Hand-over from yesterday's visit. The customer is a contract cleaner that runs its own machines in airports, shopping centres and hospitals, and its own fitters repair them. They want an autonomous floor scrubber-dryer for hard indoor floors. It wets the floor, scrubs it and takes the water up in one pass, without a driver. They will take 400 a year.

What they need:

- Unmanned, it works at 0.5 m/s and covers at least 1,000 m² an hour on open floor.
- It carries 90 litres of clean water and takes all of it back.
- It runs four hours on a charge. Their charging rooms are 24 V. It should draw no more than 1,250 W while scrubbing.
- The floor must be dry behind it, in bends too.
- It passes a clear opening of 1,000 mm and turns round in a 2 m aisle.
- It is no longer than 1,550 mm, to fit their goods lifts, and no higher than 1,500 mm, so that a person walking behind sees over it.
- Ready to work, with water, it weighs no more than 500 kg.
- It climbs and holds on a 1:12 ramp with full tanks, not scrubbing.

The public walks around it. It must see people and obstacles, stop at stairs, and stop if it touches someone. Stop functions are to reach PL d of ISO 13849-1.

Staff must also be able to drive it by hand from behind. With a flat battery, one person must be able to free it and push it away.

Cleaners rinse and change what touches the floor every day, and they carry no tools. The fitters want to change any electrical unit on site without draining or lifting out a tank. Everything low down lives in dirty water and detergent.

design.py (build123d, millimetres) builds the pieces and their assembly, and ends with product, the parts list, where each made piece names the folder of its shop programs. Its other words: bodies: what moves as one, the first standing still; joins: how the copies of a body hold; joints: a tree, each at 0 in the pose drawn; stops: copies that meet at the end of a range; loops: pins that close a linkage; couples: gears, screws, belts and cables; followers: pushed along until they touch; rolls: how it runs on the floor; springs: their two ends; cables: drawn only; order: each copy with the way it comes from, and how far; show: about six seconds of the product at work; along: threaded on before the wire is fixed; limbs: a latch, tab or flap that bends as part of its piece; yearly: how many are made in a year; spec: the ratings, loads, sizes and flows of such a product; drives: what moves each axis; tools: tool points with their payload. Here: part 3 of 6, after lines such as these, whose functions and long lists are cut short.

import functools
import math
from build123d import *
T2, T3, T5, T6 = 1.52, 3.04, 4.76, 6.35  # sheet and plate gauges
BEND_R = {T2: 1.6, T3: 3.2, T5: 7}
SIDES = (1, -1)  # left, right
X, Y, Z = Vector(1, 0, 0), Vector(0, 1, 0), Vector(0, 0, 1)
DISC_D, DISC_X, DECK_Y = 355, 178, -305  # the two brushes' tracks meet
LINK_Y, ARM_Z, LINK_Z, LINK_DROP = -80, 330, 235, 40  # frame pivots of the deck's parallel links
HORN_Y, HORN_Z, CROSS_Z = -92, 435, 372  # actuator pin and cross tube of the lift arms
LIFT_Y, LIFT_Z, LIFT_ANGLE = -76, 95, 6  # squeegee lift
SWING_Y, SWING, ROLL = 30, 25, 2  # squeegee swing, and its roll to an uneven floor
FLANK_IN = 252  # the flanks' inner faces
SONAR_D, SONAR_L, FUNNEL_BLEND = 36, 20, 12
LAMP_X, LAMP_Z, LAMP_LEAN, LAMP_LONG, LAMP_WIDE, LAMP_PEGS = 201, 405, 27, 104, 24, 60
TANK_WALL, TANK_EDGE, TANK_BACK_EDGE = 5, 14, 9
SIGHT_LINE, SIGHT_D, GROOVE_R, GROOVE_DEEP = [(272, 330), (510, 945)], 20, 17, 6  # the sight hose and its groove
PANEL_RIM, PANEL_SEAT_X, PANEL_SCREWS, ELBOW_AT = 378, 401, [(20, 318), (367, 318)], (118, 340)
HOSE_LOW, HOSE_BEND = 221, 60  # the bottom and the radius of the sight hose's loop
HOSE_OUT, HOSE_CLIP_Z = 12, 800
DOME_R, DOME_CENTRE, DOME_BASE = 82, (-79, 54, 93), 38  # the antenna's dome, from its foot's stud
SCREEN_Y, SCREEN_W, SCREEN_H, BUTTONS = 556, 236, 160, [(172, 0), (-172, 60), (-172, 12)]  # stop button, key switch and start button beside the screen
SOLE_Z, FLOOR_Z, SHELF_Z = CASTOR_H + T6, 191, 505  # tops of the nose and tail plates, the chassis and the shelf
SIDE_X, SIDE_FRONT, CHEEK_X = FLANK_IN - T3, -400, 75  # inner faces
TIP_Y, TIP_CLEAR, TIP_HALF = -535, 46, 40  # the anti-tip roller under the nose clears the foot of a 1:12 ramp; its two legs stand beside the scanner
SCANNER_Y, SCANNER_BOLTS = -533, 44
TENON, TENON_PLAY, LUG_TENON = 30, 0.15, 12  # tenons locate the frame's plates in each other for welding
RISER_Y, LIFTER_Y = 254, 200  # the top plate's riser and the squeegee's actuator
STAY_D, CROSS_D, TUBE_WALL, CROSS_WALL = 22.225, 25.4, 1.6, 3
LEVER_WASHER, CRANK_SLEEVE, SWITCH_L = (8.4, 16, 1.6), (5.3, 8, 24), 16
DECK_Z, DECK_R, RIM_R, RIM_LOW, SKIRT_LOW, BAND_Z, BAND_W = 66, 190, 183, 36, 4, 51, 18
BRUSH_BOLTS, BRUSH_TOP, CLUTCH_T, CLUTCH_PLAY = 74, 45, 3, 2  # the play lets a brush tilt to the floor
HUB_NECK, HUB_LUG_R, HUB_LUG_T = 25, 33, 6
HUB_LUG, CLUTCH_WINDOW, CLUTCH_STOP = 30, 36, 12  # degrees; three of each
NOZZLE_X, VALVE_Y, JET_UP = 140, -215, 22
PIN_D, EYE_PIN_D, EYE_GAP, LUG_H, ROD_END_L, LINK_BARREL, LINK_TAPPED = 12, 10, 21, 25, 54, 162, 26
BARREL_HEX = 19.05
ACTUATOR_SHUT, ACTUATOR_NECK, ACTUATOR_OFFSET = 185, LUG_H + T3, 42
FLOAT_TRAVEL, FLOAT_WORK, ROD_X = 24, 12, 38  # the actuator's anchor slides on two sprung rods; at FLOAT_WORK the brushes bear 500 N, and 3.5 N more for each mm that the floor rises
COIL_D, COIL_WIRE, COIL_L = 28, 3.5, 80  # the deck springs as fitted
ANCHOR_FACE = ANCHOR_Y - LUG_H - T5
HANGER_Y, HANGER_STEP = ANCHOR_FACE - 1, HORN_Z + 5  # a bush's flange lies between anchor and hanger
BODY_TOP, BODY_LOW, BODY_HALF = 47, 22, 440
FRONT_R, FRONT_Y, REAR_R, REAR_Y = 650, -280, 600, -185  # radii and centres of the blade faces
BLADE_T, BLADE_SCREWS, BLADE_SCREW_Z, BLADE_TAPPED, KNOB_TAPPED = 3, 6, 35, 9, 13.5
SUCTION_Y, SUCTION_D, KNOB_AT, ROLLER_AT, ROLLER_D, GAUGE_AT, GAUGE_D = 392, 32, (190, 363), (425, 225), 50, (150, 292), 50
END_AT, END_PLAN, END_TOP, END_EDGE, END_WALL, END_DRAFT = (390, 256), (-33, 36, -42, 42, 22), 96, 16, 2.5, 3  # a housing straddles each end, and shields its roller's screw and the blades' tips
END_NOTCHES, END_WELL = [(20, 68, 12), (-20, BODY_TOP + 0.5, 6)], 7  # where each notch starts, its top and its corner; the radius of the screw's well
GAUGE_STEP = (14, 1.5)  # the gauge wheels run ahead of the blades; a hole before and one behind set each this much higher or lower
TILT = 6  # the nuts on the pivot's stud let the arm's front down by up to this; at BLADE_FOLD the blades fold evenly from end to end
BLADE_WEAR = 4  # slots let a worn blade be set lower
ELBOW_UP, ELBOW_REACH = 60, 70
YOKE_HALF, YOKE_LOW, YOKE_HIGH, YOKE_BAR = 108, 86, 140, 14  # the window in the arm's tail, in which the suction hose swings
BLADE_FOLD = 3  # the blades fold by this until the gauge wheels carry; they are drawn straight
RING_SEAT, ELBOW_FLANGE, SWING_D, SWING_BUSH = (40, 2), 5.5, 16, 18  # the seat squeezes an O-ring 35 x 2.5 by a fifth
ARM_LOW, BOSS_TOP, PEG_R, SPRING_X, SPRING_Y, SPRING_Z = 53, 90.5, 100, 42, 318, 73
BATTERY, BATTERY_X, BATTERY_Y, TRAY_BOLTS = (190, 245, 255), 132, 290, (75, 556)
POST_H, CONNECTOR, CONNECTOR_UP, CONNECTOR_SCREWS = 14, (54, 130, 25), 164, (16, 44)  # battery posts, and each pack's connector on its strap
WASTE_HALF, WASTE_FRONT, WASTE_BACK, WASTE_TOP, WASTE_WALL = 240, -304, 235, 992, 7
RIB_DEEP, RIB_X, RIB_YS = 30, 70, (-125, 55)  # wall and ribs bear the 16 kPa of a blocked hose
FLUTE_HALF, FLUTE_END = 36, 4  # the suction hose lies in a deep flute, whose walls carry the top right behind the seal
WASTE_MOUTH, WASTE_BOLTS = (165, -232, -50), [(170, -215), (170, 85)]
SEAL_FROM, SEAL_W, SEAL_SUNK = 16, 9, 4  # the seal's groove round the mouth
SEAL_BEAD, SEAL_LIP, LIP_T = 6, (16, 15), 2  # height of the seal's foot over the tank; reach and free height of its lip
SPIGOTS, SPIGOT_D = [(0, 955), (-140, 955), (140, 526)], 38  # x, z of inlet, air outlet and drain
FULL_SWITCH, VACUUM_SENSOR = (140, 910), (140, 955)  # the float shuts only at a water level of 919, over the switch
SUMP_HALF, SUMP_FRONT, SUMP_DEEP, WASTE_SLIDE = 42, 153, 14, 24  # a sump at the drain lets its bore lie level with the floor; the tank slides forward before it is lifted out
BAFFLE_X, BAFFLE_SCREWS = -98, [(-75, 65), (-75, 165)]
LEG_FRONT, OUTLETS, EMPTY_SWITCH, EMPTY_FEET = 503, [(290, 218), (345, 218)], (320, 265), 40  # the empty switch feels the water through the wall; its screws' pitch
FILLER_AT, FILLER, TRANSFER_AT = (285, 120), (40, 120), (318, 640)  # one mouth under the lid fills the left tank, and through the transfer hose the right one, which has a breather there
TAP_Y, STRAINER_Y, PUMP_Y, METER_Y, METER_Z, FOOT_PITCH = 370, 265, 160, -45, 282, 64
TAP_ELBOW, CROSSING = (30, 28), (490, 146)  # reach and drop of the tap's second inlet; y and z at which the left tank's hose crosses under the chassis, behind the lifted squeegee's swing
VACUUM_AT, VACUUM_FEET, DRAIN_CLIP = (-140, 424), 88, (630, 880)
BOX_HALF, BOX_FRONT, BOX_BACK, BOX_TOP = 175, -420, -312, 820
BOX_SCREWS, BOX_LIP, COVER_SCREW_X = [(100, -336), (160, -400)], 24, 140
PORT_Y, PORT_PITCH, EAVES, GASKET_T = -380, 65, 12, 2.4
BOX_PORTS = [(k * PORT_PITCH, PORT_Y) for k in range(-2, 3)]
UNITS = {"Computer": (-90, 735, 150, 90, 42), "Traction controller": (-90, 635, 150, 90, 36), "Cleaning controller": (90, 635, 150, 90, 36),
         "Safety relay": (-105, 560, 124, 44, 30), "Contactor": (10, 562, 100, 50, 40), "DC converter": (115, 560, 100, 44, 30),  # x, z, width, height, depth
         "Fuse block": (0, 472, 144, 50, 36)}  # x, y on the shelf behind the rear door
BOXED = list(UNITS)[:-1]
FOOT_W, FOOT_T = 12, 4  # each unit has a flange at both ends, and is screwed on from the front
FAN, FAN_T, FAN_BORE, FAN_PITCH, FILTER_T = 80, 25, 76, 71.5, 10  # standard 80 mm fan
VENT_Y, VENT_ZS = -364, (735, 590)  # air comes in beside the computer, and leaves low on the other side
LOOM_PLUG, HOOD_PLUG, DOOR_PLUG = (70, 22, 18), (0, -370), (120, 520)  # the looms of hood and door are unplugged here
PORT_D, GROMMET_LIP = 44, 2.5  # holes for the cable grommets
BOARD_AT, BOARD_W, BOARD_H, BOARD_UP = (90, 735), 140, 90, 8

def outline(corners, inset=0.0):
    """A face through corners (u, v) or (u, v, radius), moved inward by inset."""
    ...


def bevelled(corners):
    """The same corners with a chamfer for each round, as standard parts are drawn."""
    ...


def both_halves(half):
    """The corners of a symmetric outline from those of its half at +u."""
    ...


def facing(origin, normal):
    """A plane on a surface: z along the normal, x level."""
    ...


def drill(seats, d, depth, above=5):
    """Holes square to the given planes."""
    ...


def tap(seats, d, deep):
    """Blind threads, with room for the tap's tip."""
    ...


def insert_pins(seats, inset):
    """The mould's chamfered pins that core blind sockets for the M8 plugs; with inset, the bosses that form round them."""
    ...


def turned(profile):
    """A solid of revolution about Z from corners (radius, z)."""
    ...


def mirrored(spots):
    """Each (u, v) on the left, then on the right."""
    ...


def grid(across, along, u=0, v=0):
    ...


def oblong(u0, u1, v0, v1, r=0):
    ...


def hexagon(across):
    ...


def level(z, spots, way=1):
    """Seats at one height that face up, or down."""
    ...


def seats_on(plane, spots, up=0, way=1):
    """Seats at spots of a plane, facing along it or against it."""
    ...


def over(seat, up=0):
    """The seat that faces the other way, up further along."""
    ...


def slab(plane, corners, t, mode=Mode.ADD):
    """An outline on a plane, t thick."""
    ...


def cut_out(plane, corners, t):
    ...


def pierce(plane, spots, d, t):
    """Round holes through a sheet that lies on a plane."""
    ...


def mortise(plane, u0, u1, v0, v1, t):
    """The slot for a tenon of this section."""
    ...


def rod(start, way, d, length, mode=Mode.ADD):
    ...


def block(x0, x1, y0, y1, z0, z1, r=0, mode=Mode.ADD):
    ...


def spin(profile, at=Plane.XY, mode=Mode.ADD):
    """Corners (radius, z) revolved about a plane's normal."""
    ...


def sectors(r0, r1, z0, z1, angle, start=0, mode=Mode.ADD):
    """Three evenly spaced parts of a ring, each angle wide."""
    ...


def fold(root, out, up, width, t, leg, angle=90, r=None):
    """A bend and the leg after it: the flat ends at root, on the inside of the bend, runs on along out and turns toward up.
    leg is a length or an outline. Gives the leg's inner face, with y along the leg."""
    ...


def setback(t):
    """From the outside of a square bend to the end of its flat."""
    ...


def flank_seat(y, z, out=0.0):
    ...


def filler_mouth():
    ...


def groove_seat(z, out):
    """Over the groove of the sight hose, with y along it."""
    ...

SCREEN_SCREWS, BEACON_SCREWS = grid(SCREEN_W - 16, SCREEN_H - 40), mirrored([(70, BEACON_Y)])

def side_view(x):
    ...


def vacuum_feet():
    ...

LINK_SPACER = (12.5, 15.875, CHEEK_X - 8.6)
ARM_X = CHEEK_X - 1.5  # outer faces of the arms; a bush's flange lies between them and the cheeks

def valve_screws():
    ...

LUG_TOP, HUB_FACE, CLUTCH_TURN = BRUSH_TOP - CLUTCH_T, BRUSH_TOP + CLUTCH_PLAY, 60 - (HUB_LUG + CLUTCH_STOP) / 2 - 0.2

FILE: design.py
def make_brush_ring():
    """The brush's clutch plate: three windows for the hub's lugs, and three stops that they drive against."""
    with BuildPart() as ring:
        spin(oblong(HUB_NECK + 0.6, 46, LUG_TOP, BRUSH_TOP))
        sectors(HUB_NECK, HUB_LUG_R + 1, LUG_TOP, BRUSH_TOP, CLUTCH_WINDOW, mode=Mode.SUBTRACT)
        sectors(HUB_NECK, HUB_NECK + 3, LUG_TOP, BRUSH_TOP, CLUTCH_WINDOW + 10, mode=Mode.SUBTRACT)
        sectors(HUB_NECK + 3, HUB_LUG_R + 2, LUG_TOP - HUB_LUG_T - 2, LUG_TOP, CLUTCH_STOP, 60)
    return ring.part


def make_brush_back():
    r = DISC_D / 2 - 4
    with BuildPart() as back:
        spin([(0, 28), (r, 28), (r, BRUSH_TOP), (111, BRUSH_TOP), (111, 35), (85, 35), (85, BRUSH_TOP), (0, BRUSH_TOP)])  # with a gutter under the nozzle
        spin([(0, 0), (HUB_LUG_R + 2, 0), (HUB_LUG_R + 2, LUG_TOP), (46, LUG_TOP), (46, BRUSH_TOP), (0, BRUSH_TOP)], mode=Mode.SUBTRACT)
        with PolarLocations(98, 8):
            Hole(5)
    return back.part


def make_bristles():
    with BuildPart() as bristles:
        spin([(106, 28), (106, 26), (110, 26), (110, 0), (127, 0), (127, 26), (131, 26), (131, 0), (148, 0), (148, 26), (152, 26), (152, 0), (DISC_D / 2, 0), (DISC_D / 2 - 5, 28)])
    return bristles.part


def make_lift_arm():
    """About its frame pivot."""
    tip, cross = Vector(DECK_Y - LINK_Y, -LINK_DROP), CROSS_Z - ARM_Z
    with BuildPart() as arm:
        slab(Plane.XY, [(tip.X - 13, tip.Y - 20, 16), (18, -15, 17), (22, cross + 26, 20), (-20, cross + 20, 20), (tip.X - 19, tip.Y + 13, 16)], T6)
        pierce(Plane.XY, [(0, 0), (tip.X, tip.Y)], 14, T6)
        pierce(Plane.XY, [(0, cross)], 6.6, T6)  # vent for the weld
    return arm.part


def make_cross_tube():
    with BuildPart() as tube:
        spin(oblong(CROSS_D / 2 - CROSS_WALL, CROSS_D / 2, T6 - ARM_X, ARM_X - T6))
    return tube.part


def make_lift_horn():
    """About the cross tube."""
    y, z = HORN_Y - LINK_Y, HORN_Z - CROSS_Z
    with BuildPart() as lever:
        slab(Plane.XY, [(-22, -21, 20), (23, -21, 20), (y + 12, z + 12, 11), (y - 12, z + 12, 11)], T5)
        pierce(Plane.XY, [(0, 0)], CROSS_D + 0.2, T5)
        pierce(Plane.XY, [(y, z)], EYE_PIN_D + 0.3, T5)
    return lever.part


def make_anchor_plate():
    with BuildPart() as plate:
        slab(Plane.XY, oblong(-ROD_X - 14, ROD_X + 14, -22, 22, 10), T5)
        pierce(Plane.XY, mirrored([(ROD_X, 0)]), 8.4, T5)
        for side in SIDES:
            mortise(Plane.XY, side * EYE_GAP / 2, side * (EYE_GAP / 2 + T5), -LUG_TENON / 2, LUG_TENON / 2, T5)
    return plate.part


COIL_FROM, ROD_STUD, ROD_HEAD = ANCHOR_FACE - HANGER_Y + T6, 16, 10


def spring_rod_profile():
    """From the anchor plate forward: M8 stud with its relief, shank, the spring's guide, whose shoulder ends the travel, and head."""
    r, guide, head, stop, seat = PIN_D / 2 - 0.03, COIL_D / 2 - COIL_WIRE - 0.75, COIL_D / 2 + 1, COIL_FROM + FLOAT_TRAVEL, COIL_FROM + COIL_L
    return [(0, -ROD_STUD), (3, -ROD_STUD), (4, 1 - ROD_STUD), (4, -3), (3.1, -3), (3.1, 0), (r - 0.3, 0), (r, 0.3), (r, stop), (guide - 1, stop), (guide, stop + 1), (guide, seat),
            (head, seat), (head, seat + ROD_HEAD - 1), (head - 1, seat + ROD_HEAD), (0, seat + ROD_HEAD)]


def tommy_seat():
    """A bar in this hole holds the rod while its nut is tightened."""
    return facing((COIL_D / 2 + 1, 0, COIL_FROM + COIL_L + ROD_HEAD / 2), X)


def make_spring_rod():
    with BuildPart() as spring_rod:
        spin(spring_rod_profile())
        drill([tommy_seat()], 5, COIL_D + 3)
    return spring_rod.part


def make_deck_spring():
    return turned(oblong(COIL_D / 2 - COIL_WIRE, COIL_D / 2, 0, COIL_L))


def pin_end(d, groove, width, grip):
    """The end of a pin, from grip on: the groove of a DIN 6799 clip, a land and a chamfer."""
    r, end = d / 2 - 0.03, grip + width + 3
    return [(r, grip), (groove / 2, grip), (groove / 2, grip + width), (r, grip + width), (r, end - 1), (r - 1, end), (0, end)]


LINK_GRIP, EYE_GRIP = CHEEK_X + T5 + 0.4, EYE_GAP + 2 * T5 + 0.6  # from the link pin's middle, and from the actuator pin's head


def link_pin_end():
    return pin_end(PIN_D, 9, 1.15, LINK_GRIP)


def make_link_pin():
    return turned([*[(r, -z) for r, z in reversed(link_pin_end())], *link_pin_end()])


def actuator_pin_profile():
    shank, head = pin_end(EYE_PIN_D, 8, 1.05, EYE_GRIP), EYE_PIN_D / 2 + 3
    return [(0, 3), (head - 0.5, 3), (head, 2.5), (head, 0), (shank[0][0], 0), *[(r, -z) for r, z in shank]]


def make_actuator_pin():
    return turned(actuator_pin_profile())


def make_link_spacer():
    return turned(oblong(LINK_SPACER[0] / 2, LINK_SPACER[1] / 2, 0, LINK_SPACER[2]))


def barrel_ends():
    return [facing(Z * (way * LINK_BARREL / 2), way * Z) for way in SIDES]


def make_link_barrel():
    """The deck is set level by screwing a rod end in or out, half a turn at a time."""
    with BuildPart() as barrel:
        slab(Plane.XY.offset(-LINK_BARREL / 2), hexagon(BARREL_HEX), LINK_BARREL)
        tap(barrel_ends(), 12, LINK_TAPPED)
    return barrel.part


def make_actuator_case():
    """The rear eye is at the origin, its pin along x; the motor lies at +y."""
    top = ACTUATOR_SHUT - 20
    with BuildPart() as case:
        block(-10, 10, -10, 10, -11, ACTUATOR_NECK)
        rod((-10, 0, 0), X, EYE_PIN_D + 0.1, 20, Mode.SUBTRACT)
        block(-23, 23, -23, ACTUATOR_OFFSET + 23, ACTUATOR_NECK, ACTUATOR_NECK + 34, 22)
        spin([(0, ACTUATOR_NECK), (17, ACTUATOR_NECK), (17, top - 14), (18.5, top - 14), (18.5, top), (0, top)])
        spin([(0, 0), (19.5, 0), (19.5, 72), (0, 72)], Plane((0, ACTUATOR_OFFSET, ACTUATOR_NECK + 34)))
        rod((0, 0, top), -Z, 20.2, 100, Mode.SUBTRACT)
    return case.part


def make_actuator_rod():
    """About its eye."""
    with BuildPart() as ram:
        spin([(0, -120), (10, -120), (10, 9), (8, 11), (0, 11)])
        rod((-10, 0, 0), X, EYE_PIN_D + 0.1, 20, Mode.SUBTRACT)
    return ram.part


# ---------------------------------------------------------------- squeegee
PLATE_TOP = BODY_TOP + T5
ARM_BACK, ARM_HALF = LIFTER_Y + T5 / 2, CHEEK_X - 2.5  # outer faces of the arm's tail and sides
# The arm hangs on one rod end, so that it lifts and rolls. Its sides ride on the pin's spacers in upright slots, which keep it from yawing and end the roll.
GUIDE_W = LINK_SPACER[1] + 0.3
GUIDE_PLAY = ARM_HALF * math.tan(math.radians(ROLL)) - 0.15


def make_squeegee_arm():
    flat, web, root = ARM_HALF - setback(T5), Plane.XY.offset(ARM_LOW), ARM_BACK - setback(T5)
    start, end, rise = LIFT_Y - 18, root - 12, ARM_LOW + setback(T5)
    with BuildPart() as arm:
        slab(web, both_halves([(flat, start), (flat, end), (55, end + 4), (55, root)]), T5)
        fold((0, root, ARM_LOW + T5), Y, Z, 110, T5, None)
        tail, wide = Plane.XZ.offset(-ARM_BACK), YOKE_HALF + YOKE_BAR
        slab(tail, both_halves([(55, rise), (55, YOKE_LOW - YOKE_BAR, 3), (wide, YOKE_LOW - YOKE_BAR, 20), (wide, YOKE_HIGH + YOKE_BAR, 20)]), T5)
        cut_out(tail, oblong(-YOKE_HALF, YOKE_HALF, YOKE_LOW, YOKE_HIGH, 12), T5)
        pierce(tail, [*mirrored([(SPRING_X, SPRING_Z)]), (0, YOKE_HIGH + YOKE_BAR / 2)], 6, T5)  # eyes of the springs and the lift wire
        for side in SIDES:
            fold((side * flat, (start + end) / 2, ARM_LOW + T5), side * X, Z, end - start, T5, None)
            wall = side_view(side * (ARM_HALF - T5 / 2) - T5 / 2)
            slab(wall, [(start, rise), (end, rise), (end, rise + 18, 6), (LIFT_Y + 30, LIFT_Z + 20 + TILT, 40), (start, LIFT_Z + 20 + TILT, 16)], T5)
            with BuildSketch(wall), Locations((LIFT_Y, LIFT_Z + TILT / 2)):
                SlotCenterToCenter(TILT + 2 * GUIDE_PLAY, GUIDE_W, rotation=90)
            extrude(amount=T5, mode=Mode.SUBTRACT)
        pierce(web, [(0, LIFT_Y)], 12.5, T5)
        pierce(web, [(0, SWING_Y)], 24.2, T5)
        with BuildSketch(web):  # the stop peg runs in it
            SlotArc(CenterArc((0, SWING_Y), PEG_R, 90 - SWING + 0.5, 2 * SWING - 1, mode=Mode.PRIVATE), 21.8)
        extrude(amount=T5, mode=Mode.SUBTRACT)
    return arm.part

def boss_profile():
    top = BOSS_TOP - ARM_LOW
    return [(SWING_BUSH / 2, 0), (11.5, 0), (12, 0.5), (12, T5), (15.5, T5), (15.5, top - 0.5), (15, top), (SWING_BUSH / 2, top)]


def make_swing_boss():
    return turned(boss_profile())


def elbow_screws():
    return mirrored([(32, SUCTION_Y)])


def make_squeegee_carrier():
    sheet, flat, (x, y) = Plane.XY.offset(BODY_TOP), GAUGE_AT[0] - setback(T5), KNOB_AT
    half = GAUGE_STEP[0] + 12
    first, last = GAUGE_AT[1] - half, GAUGE_AT[1] + half
    with BuildPart() as carrier:
        slab(sheet, both_halves([(38, SWING_Y - 22, 18), (56, first - 36, 60), (flat - 5, first), (flat, first), (flat, last), (flat - 5, last), (flat - 5, y - 26, 8), (x + 24, y - 26, 16), (x + 24, y + 18, 10), (46, SUCTION_Y + 25, 60)]), T5)
        for side in SIDES:
            fold((side * flat, GAUGE_AT[1], BODY_TOP), side * X, -Z, 2 * half, T5, [(-half, 0), (half, 0), (half, 24, 10), (-half, 24, 10)])
        drill([seat for step in (-1, 0, 1) for seat in gauge_seats(step)], 6.2, T5 + 1, 1)
        pierce(sheet, [(0, SWING_Y)], 12.2, T5)
        pierce(sheet, [(0, SWING_Y + PEG_R)], 6.6, T5)
        pierce(sheet, [(0, SUCTION_Y)], SUCTION_D, T5)
        for side in SIDES:  # with its knobs slack, the squeegee slides off to the rear
            cut_out(sheet, oblong(side * x - 4.5, side * x + 4.5, y - 4.5, y + 40, 4.5), T5)
        pierce(sheet, elbow_screws(), 4, T5)
        pierce(sheet, mirrored([(SPRING_X, SPRING_Y)]), 6.2, T5)
    return carrier.part


def gauge_seats(step=0):
    return [facing((x, y + step * GAUGE_STEP[0], GAUGE_D / 2 + BLADE_FOLD + step * GAUGE_STEP[1]), (x, 0, 0)) for x, y in mirrored([GAUGE_AT])]


def crescent(half, inset=0.0):
    """The plan between the two blade faces."""
    arc = lambda r, centre, way: [(way * x, centre + math.sqrt(r * r - x * x)) for x in (-half, 0, half)]
    front, rear = arc(FRONT_R + inset, FRONT_Y, 1), arc(REAR_R - inset, REAR_Y, -1)
    return Face(Wire([Edge.make_three_point_arc(*front), Edge.make_line(front[-1], rear[0]), Edge.make_three_point_arc(*rear), Edge.make_line(rear[-1], front[0])]))


def suction_chamber():
    """The drafted hollow that gathers the water toward the middle."""
    hollow = loft([Pos(0, 0, BODY_LOW - 1) * crescent(280, 10), Pos(0, 0, BODY_LOW + 5) * crescent(278, 11)], ruled=True, mode=Mode.PRIVATE)
    return hollow.fillet(3, hollow.edges().group_by(Axis.Z)[-1])


def blade_span(r):
    return math.degrees(math.asin((BODY_HALF - 3) / r))


def blade_seats(way, out):
    """On the rear (1) or front (-1) blade, out from the body's face."""
    r, centre = (REAR_R, REAR_Y) if way > 0 else (FRONT_R, FRONT_Y)
    turns = [math.radians((blade_span(r) - (4.5 if way > 0 else 7.5)) * (2 * k / (BLADE_SCREWS - 1) - 1)) for k in range(BLADE_SCREWS)]
    return [facing(((r + way * out) * math.sin(a), centre + (r + way * out) * math.cos(a), BLADE_SCREW_Z), (way * math.sin(a), way * math.cos(a), 0)) for a in turns]


def make_squeegee_body():
    with BuildPart() as body:
        extrude(Pos(0, 0, BODY_LOW) * crescent(BODY_HALF), BODY_TOP - BODY_LOW, dir=Z)
        add(suction_chamber(), mode=Mode.SUBTRACT)
        drill(level(BODY_TOP, [(0, SUCTION_Y)]), SUCTION_D, BODY_TOP)
        drill(level(BODY_TOP, [(0, SUCTION_Y)]), *RING_SEAT)
        tap(level(BODY_TOP, mirrored([KNOB_AT])), 8, KNOB_TAPPED)
        drill(level(BODY_TOP, mirrored([ROLLER_AT])), 6, BODY_TOP)
        tap(blade_seats(1, 0) + blade_seats(-1, 0) + level(BODY_TOP, mirrored([END_AT])), 5, BLADE_TAPPED)
    return body.part


def blade_arc(way, out, t):
    """Inner radius, centre and half angle of a strip on the rear (1) or front (-1) face of the squeegee body."""
    face, centre = (REAR_R, REAR_Y) if way > 0 else (FRONT_R, FRONT_Y)
    return face + way * out - t * (way < 0), centre, blade_span(face)


def blade(way, out, t, low, high, wear=0, slots=0):
    r, centre, span = blade_arc(way, out, t)
    with BuildPart() as strip:
        with Locations(Location((0, centre, 0), (0, 0, 90 - span))):
            add(Solid.revolve(Plane.XZ * outline(oblong(r, r + t, low, high)), 2 * span, Axis.Z))
        for seat in blade_seats(way, out + t + 1):
            cut_out(seat, oblong(-2.75, 2.75, -2.75, 2.75 + wear, 2.75), -t - 2)
        if slots:  # they let the water in
            with Locations((0, centre, 0)), PolarLocations(r, slots, 96 - span, 2 * span - 12, endpoint=True):
                Box(4 * t, 5, 20, mode=Mode.SUBTRACT)
    return strip.part


def make_front_blade():
    return blade(-1, 0, BLADE_T, 0, BODY_TOP - 1, BLADE_WEAR, 12)


def make_rear_blade():
    return blade(1, 0, BLADE_T, 0, BODY_TOP - 1, BLADE_WEAR)


def make_front_band():
    return blade(-1, BLADE_T, T2, BLADE_SCREW_Z - BAND_W / 2, BLADE_SCREW_Z + BAND_W / 2)


def make_rear_band():
    return blade(1, BLADE_T, T2, BLADE_SCREW_Z - BAND_W / 2, BLADE_SCREW_Z + BAND_W / 2)


def roller_profile(d, room=16, play=0.2):
    """It runs on a shoulder of 8."""
    low, high = play, room - play
    return [(4.1, low), (d / 2 - 2, low), (d / 2, low + 2), (d / 2, high - 2), (d / 2 - 2, high), (4.1, high)]


TIP_PROFILE = roller_profile(GAUGE_D, 2 * TIP_HALF, 0.5)


def end_housing_body(inset=0.0):
    """x runs out along the squeegee, and z = 0 is the floor."""
    lean, floor = math.tan(math.radians(END_DRAFT)), BODY_TOP + END_WALL - inset
    with BuildPart() as body:
        loft([Plane.XY.offset(z) * outline(oblong(*END_PLAN), inset + (z - BODY_LOW) * lean) for z in (BODY_LOW, END_TOP - inset)], ruled=True)
        fillet(body.faces().sort_by(Axis.Z)[-1].edges(), END_EDGE - inset)
        spin([(0, floor), (END_WELL + inset, floor, 1.5 + inset), (END_WELL + inset + 60 * lean, floor + 60), (0, floor + 60)], mode=Mode.SUBTRACT)
        fillet(body.faces().sort_by(Axis.Z)[-1].inner_wires().edges(), 4 - inset)
    return body.part


def make_end_housing():
    with BuildPart() as housing:
        add(end_housing_body())
        add(end_housing_body(END_WALL), mode=Mode.SUBTRACT)
        for start, top, r in END_NOTCHES:
            cut_out(Plane.YZ.offset(start), both_halves([(29, BODY_LOW - 1), (27, top, r)]), start)
        pierce(Plane.XY.offset(BODY_TOP), [(0, 0)], 5.5, END_WALL)
    return housing.part


def make_end_roller():
    return turned(roller_profile(ROLLER_D))


def make_gauge_wheel():
    return turned(roller_profile(GAUGE_D))


SPRING_FROM, SPRING_L, SPRING_D, SPRING_WIRE = ARM_BACK, SPRING_Y - 4 - ARM_BACK, 16, 1.6


def make_centring_spring():
    return turned(oblong(SPRING_D / 2 - SPRING_WIRE, SPRING_D / 2, 0, SPRING_L))


def elbow_path():
    """Up, then forward; from the middle of the flange's underside."""
    with BuildLine(Plane.YZ) as path:
        FilletPolyline((0, 0), (0, ELBOW_UP), (-ELBOW_REACH, ELBOW_UP), radius=32)
    return path.wire()


def make_suction_elbow():
    with BuildPart() as elbow:
        block(-40, 40, -22, 22, 0, ELBOW_FLANGE, 14)
        sweep(Face(Wire.make_circle(SPIGOT_D / 2)), elbow_path())
        sweep(Face(Wire.make_circle(SUCTION_D / 2)), elbow_path(), mode=Mode.SUBTRACT)
        pierce(Plane.XY, [(x, 0) for x, _ in elbow_screws()], 4.5, ELBOW_FLANGE)
    return elbow.part


def recovery_tank_body(inset=0.0):
    rib = [(-32, 0, 30), (-14, RIB_DEEP, 20), (14, RIB_DEEP, 20), (32, 0, 30)]  # along the wall, into it, radius
    plan = [*[(RIB_X + u, WASTE_FRONT + deep, r) for u, deep, r in rib], (WASTE_HALF, WASTE_FRONT, 60), *[(WASTE_HALF - deep, y + u, r) for y in RIB_YS for u, deep, r in rib],
            (WASTE_HALF, WASTE_BACK, 40), (FLUTE_HALF, WASTE_BACK, 25), (FLUTE_HALF, FLUTE_END, 12)]
    drain = SPIGOTS[2][0]
    with BuildPart() as body:
        extrude(Pos(0, 0, SHELF_Z + inset) * outline(both_halves(plan), inset), WASTE_TOP - SHELF_Z - 2 * inset, dir=Z)
        fillet(body.edges().group_by(Axis.Z)[0], TANK_BACK_EDGE - inset)
        fillet(body.edges().group_by(Axis.Z)[-1], TANK_EDGE - inset)
        sump = extrude(Pos(0, 0, SHELF_Z - SUMP_DEEP + inset) * outline(oblong(drain - SUMP_HALF, drain + SUMP_HALF, SUMP_FRONT, WASTE_BACK, 16), inset), 2 * SUMP_DEEP, dir=Z, mode=Mode.PRIVATE)
        add(sump.fillet(TANK_BACK_EDGE - inset, sump.edges().group_by(Axis.Z)[0]))
        fillet(body.edges().filter_by(lambda edge: abs(edge.center().X - drain) < SUMP_HALF + 1 and SUMP_FRONT - 1 < edge.center().Y < WASTE_BACK - 20 and abs(edge.center().Z - SHELF_Z - inset) < 0.01), 3 + inset)
        insert_pins(waste_feet(), inset)
        groove = extrude(Pos(0, 0, WASTE_TOP - SEAL_SUNK - inset) * seal_track(inset), 20, dir=Z, mode=Mode.PRIVATE)
        add(groove.fillet(3 + inset, groove.edges().group_by(Axis.Z)[0]), mode=Mode.SUBTRACT)
    return body.part


def seal_track(wider):
    return outline(mouth(SEAL_FROM), -SEAL_W - wider) - outline(mouth(SEAL_FROM), wider)


def waste_feet():
    return level(SHELF_Z, mirrored(WASTE_BOLTS), -1)


def back_seats(spots):
    return [facing((x, WASTE_BACK if abs(x) > FLUTE_HALF else FLUTE_END, z), Y) for x, z in spots]


def mouth(wider=0):
    half, front, back = WASTE_MOUTH
    return oblong(-half - wider, half + wider, front - wider, back + wider, 15 + wider * 0.75)


def recovery_tank_holes():
    return [(SPIGOT_D, back_seats(SPIGOTS)), (16, back_seats([FULL_SWITCH, VACUUM_SENSOR])), (5.5, level(WASTE_TOP, BAFFLE_SCREWS))]


def make_recovery_tank():
    with BuildPart() as tank:
        add(recovery_tank_body())
        add(recovery_tank_body(WASTE_WALL), mode=Mode.SUBTRACT)
        cut_out(Plane.XY.offset(WASTE_TOP), mouth(), -WASTE_WALL - 1)
        add([Solid.make_cylinder(d / 2, WASTE_WALL + 2, over(seat, 1)) for d, seats in recovery_tank_holes() for seat in seats], mode=Mode.SUBTRACT)
    return tank.part


def make_lid_seal():
    """Its foot is tight in the groove. The lid's weight bends the lip down by 4 with about 15 N; the lip leans outward, so that the outside air presses it on, and the vacuum then draws the lid onto the foot."""
    (reach, high), bead = SEAL_LIP, SEAL_BEAD
    lean = math.atan2(high - bead, reach - 4)
    thick = LIP_T / math.sin(lean)
    section = [(-0.3, -SEAL_SUNK, 3.5), (SEAL_W + 0.3, -SEAL_SUNK, 3.5), (SEAL_W + 0.3, bead - 2), (4 + thick, bead - 2), (4 + thick, bead), (reach + LIP_T * math.sin(lean), high - LIP_T * math.cos(lean)), (reach, high), (4, bead), (-0.3, bead, 2)]
    with BuildPart() as seal:
        sweep(Plane((WASTE_MOUTH[0] + SEAL_FROM, sum(WASTE_MOUTH[1:]) / 2, 0), X, -Y) * outline(bevelled(section)), outline(mouth(SEAL_FROM)).outer_wire())
    return seal.part


SPIGOT_OUT, SPIGOT_IN = 39, 30


def spigot_profile():
    r, bore = SPIGOT_D / 2, 31.75 / 2  # for 38 mm hose
    return [(bore, -SPIGOT_IN), (r - 1, -SPIGOT_IN), (r, 1 - SPIGOT_IN), (r, 0), (23, 0), (23, 4), (r, 4), (r, SPIGOT_OUT - 2), (r - 1, SPIGOT_OUT), (bore, SPIGOT_OUT)]


def make_tank_spigot():
    return turned(spigot_profile())


BASKET_FRONT, BASKET_BACK, BASKET_DEEP = -170, -66, 126


def make_debris_basket():
    """It hangs in the tank's mouth; z = 0 is the tank's top."""
    half, middle, low = WASTE_MOUTH[0] - 2 - setback(T2), (BASKET_FRONT + BASKET_BACK) / 2, T2 - BASKET_DEEP
    wide = BASKET_BACK - BASKET_FRONT - 2 * setback(T2)
    with BuildPart() as basket:
        slab(Plane.XY.offset(-BASKET_DEEP), oblong(-half, half, middle - wide / 2, middle + wide / 2), T2)
        fold((0, middle + wide / 2, low), Y, Z, 2 * half, T2, 35)
        fold((0, middle - wide / 2, low), -Y, Z, 2 * half, T2, 112)  # the jet strikes this wall
        for side in SIDES:
            fold((side * half, middle, low), side * X, Z, wide, T2, oblong(-wide / 2, wide / 2, 0, -low - 2 * BEND_R[T2]))
            fold((side * (half + setback(T2)), middle, -BEND_R[T2]), Z, side * X, wide, T2, 13)
        with BuildSketch(Plane.XY.offset(-BASKET_DEEP)):
            with Locations((0, middle)), GridLocations(12, 0, 25, 1):
                SlotOverall(74, 4, rotation=90)
        extrude(amount=T2, mode=Mode.SUBTRACT)
    return basket.part


def make_foam_baffle():
    """z = 0 is the inside of the tank's top."""
    root, ys = BAFFLE_X + setback(T2), [y for _, y in BAFFLE_SCREWS]
    with BuildPart() as baffle:
        slab(Plane.XY, [(root, ys[0] - 20), (root + 36, ys[0] - 20, 5), (root + 36, ys[1] + 20, 5), (root, ys[1] + 20)], -T2)
        fold((root, sum(ys) / 2, -T2), -X, -Z, ys[1] - ys[0] + 40, T2, 170)
        pierce(Plane.XY.offset(-T2), BAFFLE_SCREWS, 6.4, T2)
    return baffle.part


CAGE_AT, BALL_R, SEAT_R, FLOAT_RISE = -140, 28, 16, 43  # the cage along the air spigot; the ball, its seat, and its way up to it
FLOAT_DROP = 1 + math.sqrt(BALL_R**2 - SEAT_R**2) + FLOAT_RISE  # the seat lies 1 under the spigot's axis


def make_float_cage():
    """On the air spigot's inner stub; y is up. The air leaves sideways from a flat head, so that the seat stands high in the tank."""
    down, floor = facing((0, 0, CAGE_AT), -Y), FLOAT_DROP + BALL_R
    with BuildPart() as cage:
        rod((0, 0, -10), -Z, 46, -65 - CAGE_AT)
        rod((0, 0, -14), -Z, 48, 9)  # its hose clip
        block(-28, 28, -22, 23.5, CAGE_AT, CAGE_AT + 58, 4)
        spin([(0, -23.5), (35, -23.5), (35, floor + 3), (0, floor + 3)], down)
        spin([(0, -21), (32, -21), (32, -2), (SEAT_R, -2), (SEAT_R, 1), (32, 1), (32, floor), (0, floor)], down, Mode.SUBTRACT)
        block(-25, 25, 2, 21, CAGE_AT, CAGE_AT + 40, mode=Mode.SUBTRACT)
        block(-25, 25, -19.5, 21, CAGE_AT + 36, CAGE_AT + 55, mode=Mode.SUBTRACT)
        rod((0, 0, -10), -Z, SPIGOT_D - 0.2, -60 - CAGE_AT, Mode.SUBTRACT)
        with Locations(down.offset(57)), PolarLocations(33, 10):
            Box(10, 11, 62, mode=Mode.SUBTRACT)
    return cage.part


def make_float_ball():
    with BuildPart() as ball:
        Sphere(BALL_R)
    return ball.part


def make_filler_cap():
    """A hollow bung, 0.4 tight in the mouth, with a tongue to pull it by."""
    wide, long = FILLER
    with BuildPart() as cap:
        extrude(outline(oblong(-wide / 2 - 4, wide / 2 + 4, -long / 2 - 18, long / 2 + 4, wide / 2)), 4, taper=3)
        extrude(outline(filler_mouth(), -0.4), -12, taper=2)
        chamfer(cap.faces().sort_by(Axis.Z)[0].edges(), 1.5)
        loft([Pos(0, 0, z) * outline(filler_mouth(), wall) for z, wall in ((0, 4), (-12, 3.4))], mode=Mode.SUBTRACT)
        Hole(1)  # vent
    return cap.part


def make_breather():
    return turned([(3.5, -9), (7, -9), (8, -8), (8, 0), (12, 0), (12, 5), (3.5, 5)])


def barb(start, way, length=20):
    spin([(0, 0), (5, 0), (5, length - 8), (5.6, length - 8), (4.6, length), (0, length)], facing(start, way))  # for 10 mm hose


def make_tank_fitting():
    with BuildPart() as fitting:
        spin([(0, -9), (7, -9), (8, -8), (8, 0), (12, 0), (12, 5), (0, 5)])
        barb((0, 0, 5), Z)
        Hole(3.5)
    return fitting.part


def make_level_switch():
    return turned([(0, -20), (5, -14), (6.3, -12), (6.3, 0), (12, 0), (12, 10), (0, 10)])  # it squeezes its grommet by 15%


def make_empty_switch():
    """Its sensing face lies on the tank's wall."""
    with BuildPart() as switch:
        block(-12, 12, -12, 12, 0, 13, 3)
        block(-EMPTY_FEET / 2 - 6, EMPTY_FEET / 2 + 6, -6, 6, 0, FOOT_T, 3)
        pierce(Plane.XY, mirrored([(EMPTY_FEET / 2, 0)]), 4.5, FOOT_T)
    return switch.part


def make_vacuum_sensor():
    return turned([(0, 4), (1.5, 4), (1.5, -16), (5, -16), (6.3, -14), (6.3, 0), (12, 0), (12, 10), (0, 10)])


LINE_OUT, LINE_HALF = OUTLETS[0][0] - FLANK_IN, 40  # the solution line's distance from the side frame, and from a unit's middle to its barbs' tips


def in_line(d=30):
    """Foot, body and barbs of a unit in the solution line, which runs along x; y is up."""
    block(-FOOT_PITCH / 2 - 8, FOOT_PITCH / 2 + 8, 16, 32, 0, 4, 5)
    block(-14, 14, -8, 24, 0, LINE_OUT)
    rod((20 - LINE_HALF, 0, LINE_OUT), X, d, 2 * LINE_HALF - 40)
    for way in SIDES:
        barb((way * (LINE_HALF - 20), 0, LINE_OUT), way * X)
    pierce(Plane.XY, mirrored([(FOOT_PITCH / 2, 24)]), 5.5, 4)


def bored():
    rod((-LINE_HALF, 0, LINE_OUT), X, 7, 2 * LINE_HALF, Mode.SUBTRACT)


def make_tap():
    reach, drop = TAP_ELBOW
    with BuildPart() as tap:
        in_line()
        rod((0, -10, LINE_OUT), -Y, 14, drop - 3)
        barb((0, -drop, LINE_OUT), -X, reach)
        rod((0, 0, LINE_OUT), Z, 12, 24)
        block(-8, 34, -5, 5, LINE_OUT + 24, LINE_OUT + 31, 4)
        bored()
        rod((0, 0, LINE_OUT), -Y, 8, drop + 4, Mode.SUBTRACT)
        rod((0, -drop, LINE_OUT), -X, 7, reach, Mode.SUBTRACT)
    return tap.part


def make_strainer():
    with BuildPart() as strainer:
        in_line()
        spin([(0, 0), (19, 0), (19, 14), (23, 14), (23, 26), (20, 26), (20, 78), (0, 78)], facing((0, 0, LINE_OUT), -Y))
        bored()
    return strainer.part


def make_pump():
    with BuildPart() as pump:
        in_line(44)
        spin([(0, 0), (19, 0), (19, 30), (22, 30), (22, 120), (0, 120)], facing((0, 0, LINE_OUT), Y))
        bored()
    return pump.part


def make_flow_meter():
    with BuildPart() as meter:
        in_line()
        rod((0, 0, LINE_OUT), Z, 34, 22)
        bored()
    return meter.part


VALVE_INLET = (-32, 0, JET_UP + 30)


def make_solution_valve():
    with BuildPart() as valve:
        block(-42, 42, -12, 30, 0, 4, 5)
        block(-42, 42, -11, 11, 4, JET_UP + 10, 4)
        spin([(0, 0), (17, 0), (17, 44), (0, 44)], facing((8, -11, JET_UP), -Y))
        for way in SIDES:
            barb((way * 42, 0, JET_UP), way * X)
        barb(Vector(VALVE_INLET) - Z * 20, Z)
        rod((-62, 0, JET_UP), X, 7, 124, Mode.SUBTRACT)
        rod(VALVE_INLET, -Z, 6, 30, Mode.SUBTRACT)
        pierce(Plane.XY, [(x, y - VALVE_Y) for x, y in valve_screws()], 5.5, 4)
    return valve.part


def make_nozzle():
    with BuildPart() as nozzle:
        spin([(0, -8), (4.3, -8), (5, -7), (5, 0), (8, 0), (8, JET_UP + 8), (0, JET_UP + 8)])
        barb((0, 0, JET_UP), -X, 28)
        rod((0, 0, -8), Z, 6, JET_UP + 11, Mode.SUBTRACT)
        rod((0, 0, JET_UP), -X, 5, 28, Mode.SUBTRACT)
    return nozzle.part


VACUUM_TOP, EXHAUST, MUFFLER_D = 235, (-46, 110, 140), 72
VACUUM = Plane((*VACUUM_AT, SHELF_Z + 20))
MUFFLER = facing(VACUUM.from_local_coords(EXHAUST), Y)


def make_vacuum_motor():
    feet = [(x - VACUUM_AT[0], y - VACUUM_AT[1]) for x, y in vacuum_feet()]
    with BuildPart() as motor:
        spin(bevelled([(0, 0), (47, 0), (47, 108), (72.5, 108, 8), (72.5, 200, 10), (SPIGOT_D / 2, 200), (SPIGOT_D / 2, VACUUM_TOP), (0, VACUUM_TOP)]))
        for x, y in feet:
            slab(Plane((0, 0, 0), (x, y, 0), Z), oblong(30, VACUUM_FEET + 12, -12, 12, 10), 3)
        rod(EXHAUST, -Y, 45, EXHAUST[1])
        rod((0, 0, VACUUM_TOP), -Z, 32, VACUUM_TOP - 125, Mode.SUBTRACT)
        rod((0, 0, 125), Z, 130, 50, Mode.SUBTRACT)
        rod(EXHAUST, -Y, 38, EXHAUST[1], Mode.SUBTRACT)
        pierce(Plane.XY, feet, 6.6, 3)
    return motor.part


def make_muffler():
    return turned([(22.45, -25), (26, -25), (26, -20), (27, -20), (27, -11), (26, -11), (26, 0), (MUFFLER_D / 2, 8), (MUFFLER_D / 2, 100), (19, 100), (19, 0), (22.45, 0)])


def pipe_clip(d, out):
    """Its screw is at the origin; the pipe runs along y, out above its foot."""
    ring = facing((0, 8, out), Y)
    with BuildPart() as clip:
        block(-6, 6, -7, 22, 0, 2.5, 3)
        block(-4, 4, 8, 22, 0, out - d / 2 - 1)
        spin(oblong(d / 2, d / 2 + 2, 0, 14), ring)
        block(-0.4 * d, 0.4 * d, 0, 30, out, out + d, mode=Mode.SUBTRACT)
        pierce(Plane.XY, [(0, 0)], 3.4 if d > SIGHT_D else 4.5, 2.5)
    return clip.part


CUFF_D, CUFF_OUT = 46, 34


def make_drain_clip():
    return pipe_clip(CUFF_D, CUFF_OUT)


def make_drain_cuff():
    return turned([(SPIGOT_D / 2, -50), (CUFF_D / 2, -50), (CUFF_D / 2, 0), (27, 0), (27, 24), (0, 24), (0, -20), (SPIGOT_D / 2, -20)])


def make_sight_clip():
    return pipe_clip(SIGHT_D, HOSE_OUT + GROOVE_DEEP - 1.1)


ELBOW = flank_seat(*ELBOW_AT)
HOSE_END = groove_seat(SIGHT_LINE[1][1], HOSE_OUT)


def make_sight_elbow():
    """Through the side panel; the hose leaves downward."""
    with BuildPart() as elbow:
        spin([(0, -16), (8, -16), (8, 0), (13, 0.5), (13, HOSE_OUT + 11, 7), (0, HOSE_OUT + 11)])
        barb((0, 0, -16), -Z)
        rod((0, 0, HOSE_OUT), -Y, 22, 18)
        rod((0, 0, HOSE_OUT), -Y, 14.5, 34)
        rod((0, 0, -36), Z, 7, HOSE_OUT + 40, Mode.SUBTRACT)
        rod((0, 0, HOSE_OUT), -Y, 6, 34, Mode.SUBTRACT)
    return elbow.part


def bend(corner, come, go, r):
    """Start, middle and end of the arc that rounds a corner in space."""
    half = math.radians(come.get_angle(go)) / 2
    return corner - come * r * math.tan(half), corner + (go - come).normalized() * (r / math.cos(half) - r), corner + go * r * math.tan(half)


def make_sight_hose():
    start = ELBOW.from_local_coords((0, -18, HOSE_OUT))
    foot, middle = (groove_seat(z, HOSE_OUT) for z in (SIGHT_LINE[0][1], 640))
    corners = [spot + way * ((HOSE_LOW - spot.Z) / way.Z) for spot, way in ((start, ELBOW.y_dir), (foot.origin, foot.y_dir))]
    legs = [Edge.make_line(a, b) for a, b in zip([start, *corners], [*corners, foot.origin])]
    bends = [bend(corner, a % 0, b % 0, HOSE_BEND) for corner, a, b in zip(corners, legs, legs[1:])]
    with BuildLine() as path:
        for a, b in zip([start, *(arc[2] for arc in bends)], [*(arc[0] for arc in bends), foot.origin]):
            Line(a, b)
        for arc in [*bends, (foot.origin, middle.origin, HOSE_END.origin)]:
            ThreePointArc(*arc)
    with BuildPart() as hose:
        sweep(facing(start, -ELBOW.y_dir) * Face(Wire.make_circle(SIGHT_D / 2), [Wire.make_circle(7)]), path.wire())
    return hose.part


def make_sight_cap():
    return turned([(1, -12), (6, -12), (7.25, -10), (7.25, 0), (12, 0), (12, 44, 8), (1, 44)])  # vented, so that the level shows


BOX_R, CARD = 4, Plane.XZ.offset(T3 - BOX_BACK)  # the box's bend radius, and the inside of its back


def unit_screws(name):
    x, z, wide, high, _ = UNITS[name]
    return mirrored([((wide - FOOT_W) / 2, 0)]) if high < 60 else grid(wide - FOOT_W, high - 20)


def unit_plane(name):
    return seats_on(CARD if name in BOXED else Plane.XY.offset(SHELF_Z), [UNITS[name][:2]])[0]


def unit_seats(names):
    """For the units' screws, on the sheet that carries them."""
    return [seat for name in names for seat in seats_on(unit_plane(name), unit_screws(name))]


VENTS = [facing((-side * BOX_HALF, VENT_Y, z), -side * X) for side, z in zip(SIDES, VENT_ZS)]  # inlet and outlet
FAN_HOLES = grid(FAN_PITCH, FAN_PITCH)


def board_holes(u=0, v=0):
    return grid(BOARD_W - 10, BOARD_H - 10, u, v)


def cover_screws():
    return mirrored([(COVER_SCREW_X, SHELF_Z + BOX_LIP - 6), (COVER_SCREW_X, BOX_TOP - BOX_LIP + 6)])


def make_electronics_box():
    half, back, middle = BOX_HALF - setback(T2), BOX_R + T3, (SHELF_Z + BOX_TOP) / 2
    flat, deep = (BOX_TOP - SHELF_Z) / 2 - back, BOX_BACK - BOX_FRONT - T2 - 2 * back
    with BuildPart() as box:
        slab(CARD, oblong(-half, half, middle - flat, middle + flat), -T3)
        for way in SIDES:
            fold((0, BOX_BACK - T3, middle + way * flat), way * Z, -Y, 2 * half, T3, oblong(-half, half, 0, deep), r=BOX_R)
            fold((0, BOX_BACK - back - deep, middle + way * (flat + BOX_R)), -Y, -way * Z, 2 * half, T3, BOX_LIP, r=BOX_R)
        drill(unit_seats(BOXED), 5.4, T3 + 1, 1)
        pierce(CARD.offset(-T3), board_holes(*BOARD_AT), 4.2, T3)
        pierce(Plane.XZ.offset(-BOX_FRONT - T2 - T3), cover_screws(), 6.4, T3)
        pierce(Plane.XY.offset(SHELF_Z), mirrored(BOX_SCREWS), 6.4, T3)
        pierce(Plane.XY.offset(SHELF_Z), BOX_PORTS, PORT_D, T3)
    return box.part


ROOF_Z = BOX_TOP + BEND_R[T2]  # its underside


def make_box_cover():
    flat, face, high = BOX_HALF - setback(T2), Plane.XZ.offset(-BOX_FRONT - T2), BOX_TOP - SHELF_Z - 2
    deep = BOX_BACK - BOX_FRONT - setback(T2)
    with BuildPart() as cover:
        slab(face, oblong(-flat, flat, SHELF_Z + 1, BOX_TOP), T2)
        for side in SIDES:
            fold((side * flat, BOX_FRONT + T2, SHELF_Z + 1 + high / 2), side * X, Y, high, T2, deep)
        fold((0, BOX_FRONT + T2, BOX_TOP), Z, Y, 2 * flat - 4, T2, both_halves([(flat - 2, 0), (flat + EAVES, 3, 3), (flat + EAVES, deep + 4, 3)]))  # the roof
        pierce(face, cover_screws(), 5.5, T2)
        drill(VENTS, FAN_BORE, T2 + 1, 1)
        drill([seat for vent in VENTS for seat in seats_on(vent, FAN_HOLES)], 5.4, T2 + 1, 1)
    return cover.part


def make_box_gasket():
    """Inside each side of the cover; the box's edge presses it down by a third."""
    rim = oblong(BOX_FRONT + 4, BOX_BACK, SHELF_Z + 1, BOX_TOP - 1, 4)
    with BuildPart() as gasket:
        extrude(outline(rim) - outline([(y, z, 16) for y, z, _ in rim], 12), GASKET_T, dir=Z)
    return gasket.part


def make_box_fan():
    with BuildPart() as fan:
        block(-FAN / 2, FAN / 2, -FAN / 2, FAN / 2, 0, FAN_T, 4)
        pierce(Plane.XY, [(0, 0)], FAN_BORE, FAN_T)
        pierce(Plane.XY, FAN_HOLES, 4.3, FAN_T)
        rod((0, 0, 0), Z, 35, FAN_T - 1)
        with Locations((0, 0, 1.5)), PolarLocations(28, 4):  # struts
            Box(22, 4, 3)
        with Locations((0, 0, 14)), PolarLocations(26, 7):  # blades
            Box(19, 22, 1.5, rotation=(40, 0, 0))
    return fan.part


def make_fan_filter():
    """A louvred frame that holds a mat."""
    with BuildPart() as frame:
        block(-FAN / 2, FAN / 2, -FAN / 2, FAN / 2, 0, FILTER_T, 4)
        pierce(Plane.XY, [(0, 0)], FAN_BORE, FILTER_T)
        with Locations((0, 0, FILTER_T - 3)), GridLocations(0, 8, 1, 9):
            Box(FAN - 2, 1.2, 6, rotation=(35, 0, 0))
        pierce(Plane.XY, FAN_HOLES, 4.3, FILTER_T)
    return frame.part


def make_loom_connector():
    """Both halves, mated, in their holder."""
    long, wide, high = LOOM_PLUG
    with BuildPart() as pair:
        block(-14, 14, -wide / 2 - 2, wide / 2 + 2, 0, 8, 2)
        for way in SIDES:
            block(*sorted((way * 0.5, way * long / 2)), -wide / 2, wide / 2, 2, high, 3)
    return pair.part


def make_unit(name):
    """A cased unit: two flanges, fins on top if it is a large one, and rows of sockets."""
    _, _, wide, high, deep = UNITS[name]
    with BuildPart() as unit:
        block(FOOT_W - wide / 2, wide / 2 - FOOT_W, -high / 2, high / 2, 0, deep, 4)
        chamfer(unit.faces().sort_by(Axis.Z)[-1].edges(), 1)
        block(-wide / 2, wide / 2, -high / 2, high / 2, 0, FOOT_T, 4)
        if high > 60:
            with Locations((0, 24, deep)), GridLocations(12, 0, 9, 1):
                Box(6, 32, 16, mode=Mode.SUBTRACT)
        for u, v in unit_sockets(name):
            block(u - 6, u + 6, v - 7, v + 7, deep - 3, deep, 2, Mode.SUBTRACT)
        pierce(Plane.XY, unit_screws(name), 4.5, FOOT_T)
    return unit.part


def unit_sockets(name):
    _, _, wide, high, _ = UNITS[name]
    count = wide // 20 - 1
    return [(20 * (k - (count - 1) / 2), v) for v in ((-30, -10) if high > 60 else (-10, 10) if name == "Safety relay" else (0,)) for k in range(count)]


BOARD_PLUGS = {"drive stick": (-20, -35), "tail loom": (-4, -35), "vacuum sensor": (12, -35), "safety relay": (28, -35), "supply": (45, -35), "CAN": (-45, 35), "fan": (-22, 35),
               "beacon": (0, 35), "full switch": (15, 35), "rear sonars": (30, 35), "hood loom": (45, 35)}


def make_io_board():
    with BuildPart() as board:
        block(-BOARD_W / 2, BOARD_W / 2, -BOARD_H / 2, BOARD_H / 2, 0, 1.6, 3)
        pierce(Plane.XY, board_holes(), 3.2, 1.6)
    return board.part


POSTS = [(-62, 92), (62, -92)]  # plus and minus on a battery


def make_battery():
    wide, long, high = BATTERY
    with BuildPart() as battery:
        block(2 - wide / 2, wide / 2 - 2, 2 - long / 2, long / 2 - 2, 0, high - 24, 8)
        block(-wide / 2, wide / 2, -long / 2, long / 2, high - 24, high, 10)
        for x, y in POSTS:
            spin([(0, 0), (13, 0), (13, 4), (8, 4), (8, POST_H), (0, POST_H)], Plane((x, y, high)))
            rod((x, y, high + POST_H), -Z, 8, POST_H, Mode.SUBTRACT)
        for y in (-60, 0, 60):
            rod((-45, y, high), Z, 26, 5)
    return battery.part


def make_terminal_fuse():
    return turned([*shank(8, 12), (4, 0), (12, 0), (12, 15), (0, 15)])


def make_battery_connector():
    """Both halves, mated; the upper one is screwed to the strap."""
    wide, long, high = CONNECTOR
    with BuildPart() as pair:
        for way in SIDES:
            block(-wide / 2, wide / 2, *sorted((way, way * long / 2)), 0, high, 3)
        block(2 - wide / 2, wide / 2 - 2, -1, 1, 1, high - 1)
        for up in CONNECTOR_SCREWS:
            spin([(0, 0), (2.25, 0), (2.25, high - 5), (4, high - 5), (4, high), (0, high)], Plane((0, up, 0)), Mode.SUBTRACT)
    return pair.part


def make_sonar():
    with BuildPart() as sonar:
        spin([(0, -1), (SONAR_D / 2 - 2, -1), (SONAR_D / 2 - 2, 0), (SONAR_D / 2 - 0.05, 0), (SONAR_D / 2 - 0.05, -16), (4, -16), (4, -SONAR_L), (0, -SONAR_L)])  # bedded in sealant
    return sonar.part


def make_scanner():
    with BuildPart() as scanner:
        block(-30, 30, -30, 30, 0, 50, 6)
        spin([(0, 50), (28, 50), (28, 56), (26, 56), (23, 84), (27, 84), (27, 94, 3), (0, 94)])
        for x, y in grid(SCANNER_BOLTS, SCANNER_BOLTS - 12):
            rod((x, y, 0), Z, 4, 10, Mode.SUBTRACT)
    return scanner.part


def barrel_sensor(d, reach, head):
    """Its head bears on z = 0 and its threaded barrel points down."""
    with BuildPart() as sensor:
        spin([(0, -reach), (d / 2 - 0.6, -reach), (d / 2, 0.6 - reach), (d / 2, 0), (4, 0), (4, head + 3), (0, head + 3)])
        slab(Plane.XY, hexagon(d + 5), head)
    return sensor.part


def make_drop_sensor():
    return barrel_sensor(16, 17, 8)


def make_magnetic_switch():
    return barrel_sensor(12, SWITCH_L, 5)


def make_indicator_lamp():
    with BuildPart() as lamp:
        block(-LAMP_WIDE / 2, LAMP_WIDE / 2, -LAMP_LONG / 2, LAMP_LONG / 2, 0, 7, 11)
        fillet(lamp.faces().sort_by(Axis.Z)[-1].edges(), 5)
        for way in SIDES:
            spin([(0, 0), (4.9, 0), (4.9, -10), (4, -12), (0, -12)], Plane((0, way * LAMP_PEGS / 2, 0)))
    return lamp.part

def make_screen():
    with BuildPart() as screen:
        block(-SCREEN_W / 2, SCREEN_W / 2, -SCREEN_H / 2, SCREEN_H / 2, 0, 10, 10)
        fillet(screen.faces().sort_by(Axis.Z)[-1].edges(), 3)
        block(20 - SCREEN_W / 2, SCREEN_W / 2 - 20, 18 - SCREEN_H / 2, SCREEN_H / 2 - 18, 9, 10, 2, Mode.SUBTRACT)
        block(24 - SCREEN_W / 2, SCREEN_W / 2 - 24, 22 - SCREEN_H / 2, SCREEN_H / 2 - 22, -24, 0, 8)
        for x, y in SCREEN_SCREWS:
            rod((x, y, 0), Z, 4, 8, Mode.SUBTRACT)
    return screen.part


PANEL_BARREL = [(0, -34), (9, -34), (9, -22), (11, -22), (11, 0)]  # M22 x 1.5


def make_stop_button():
    return turned([*PANEL_BARREL, (15, 0), (15, 11), (9, 11), (9, 20), (20, 20), (20, 39, 9.5), (0, 39)])


def make_key_switch():
    with BuildPart() as switch:
        spin([*PANEL_BARREL, (15, 0), (15, 7.5), (13.5, 9), (9.5, 9), (9.5, 10.5), (0, 10.5)])
        block(-1, 1, -4, 4, 10, 24)
        slab(Plane.YZ.offset(-1), oblong(-12, 12, 22, 42, 7), 2)
    return switch.part


def make_start_button():
    return turned([*PANEL_BARREL, (15, 0), (15, 7.5), (13.5, 9), (11, 9), (11, 8), (10.5, 8), (10.5, 11, 1.5), (0, 11)])


def make_drive_stick():
    return turned([*PANEL_BARREL, (16, 0), (16, 4), (11, 6), (5, 16), (4, 26), (10, 27), (10, 34, 3), (0, 34)])


def make_charging_socket():
    with BuildPart() as socket:
        spin([*PANEL_BARREL, (16, 0), (16, 8, 2), (9, 8), (9, -10), (0, -10)])
        for x in (-4, 4):
            rod((x, 0, -10), Z, 3.5, 12)
    return socket.part


def make_antenna_dome():
    with BuildPart() as dome:
        with Locations(DOME_CENTRE):
            Sphere(DOME_R)
        split(bisect_by=Plane.XY.offset(DOME_BASE))
    return dome.part


def make_antenna_foot():
    """A pedestal with a knuckle, and the dish that the dome stands on."""
    with BuildPart() as foot:
        spin([*PANEL_BARREL, (0, 0)])
        block(-36, 36, -28, 28, 0, 64, 12)
        rod((-42, 0, 64), X, 55, 84)
        rod((*DOME_CENTRE[:2], DOME_BASE), -Z, 116, 10)
        slab(Plane((0, 0, DOME_BASE), (*DOME_CENTRE[:2], 0), Z), oblong(0, 60, -22, 22), -10)
        add(make_antenna_dome(), mode=Mode.SUBTRACT)
    return foot.part


def make_panel_nut():
    with BuildPart() as nut:
        spin(oblong(11, 14.5, 0, 6))
        with PolarLocations(14.5, 12):
            Hole(1.4)
    return nut.part


BEACON_H = 68


def make_beacon_base():
    with BuildPart() as base:
        loft([Pos(0, 0, z) * outline(oblong(-half, half, -28, 28, 26)) for z, half in ((0, 86), (BEACON_H, 108))], ruled=True)
        for x, _ in BEACON_SCREWS:
            rod((x, 0, 0), Z, 5, 12, Mode.SUBTRACT)
    return base.part


def make_beacon_lens():
    with BuildPart() as lens:
        slab(Plane.XZ.offset(-26), [(-104, 0), (104, 0), (104, 24, 14), (48, 40, 30), (34, 60, 16), (-34, 60, 16), (-48, 40, 30), (-104, 24, 14)], 52)
        slab(Plane.XY, oblong(-104.5, 104.5, -25, 25, 24), 70, Mode.INTERSECT)
    return lens.part


# ---------------------------------------------------------------- standard parts
def socket(across, z, deep):
    cut_out(Plane.XY.offset(z), hexagon(across), -deep)


def shank(d, length):
    return [(0, -length), (d / 2, -length)]
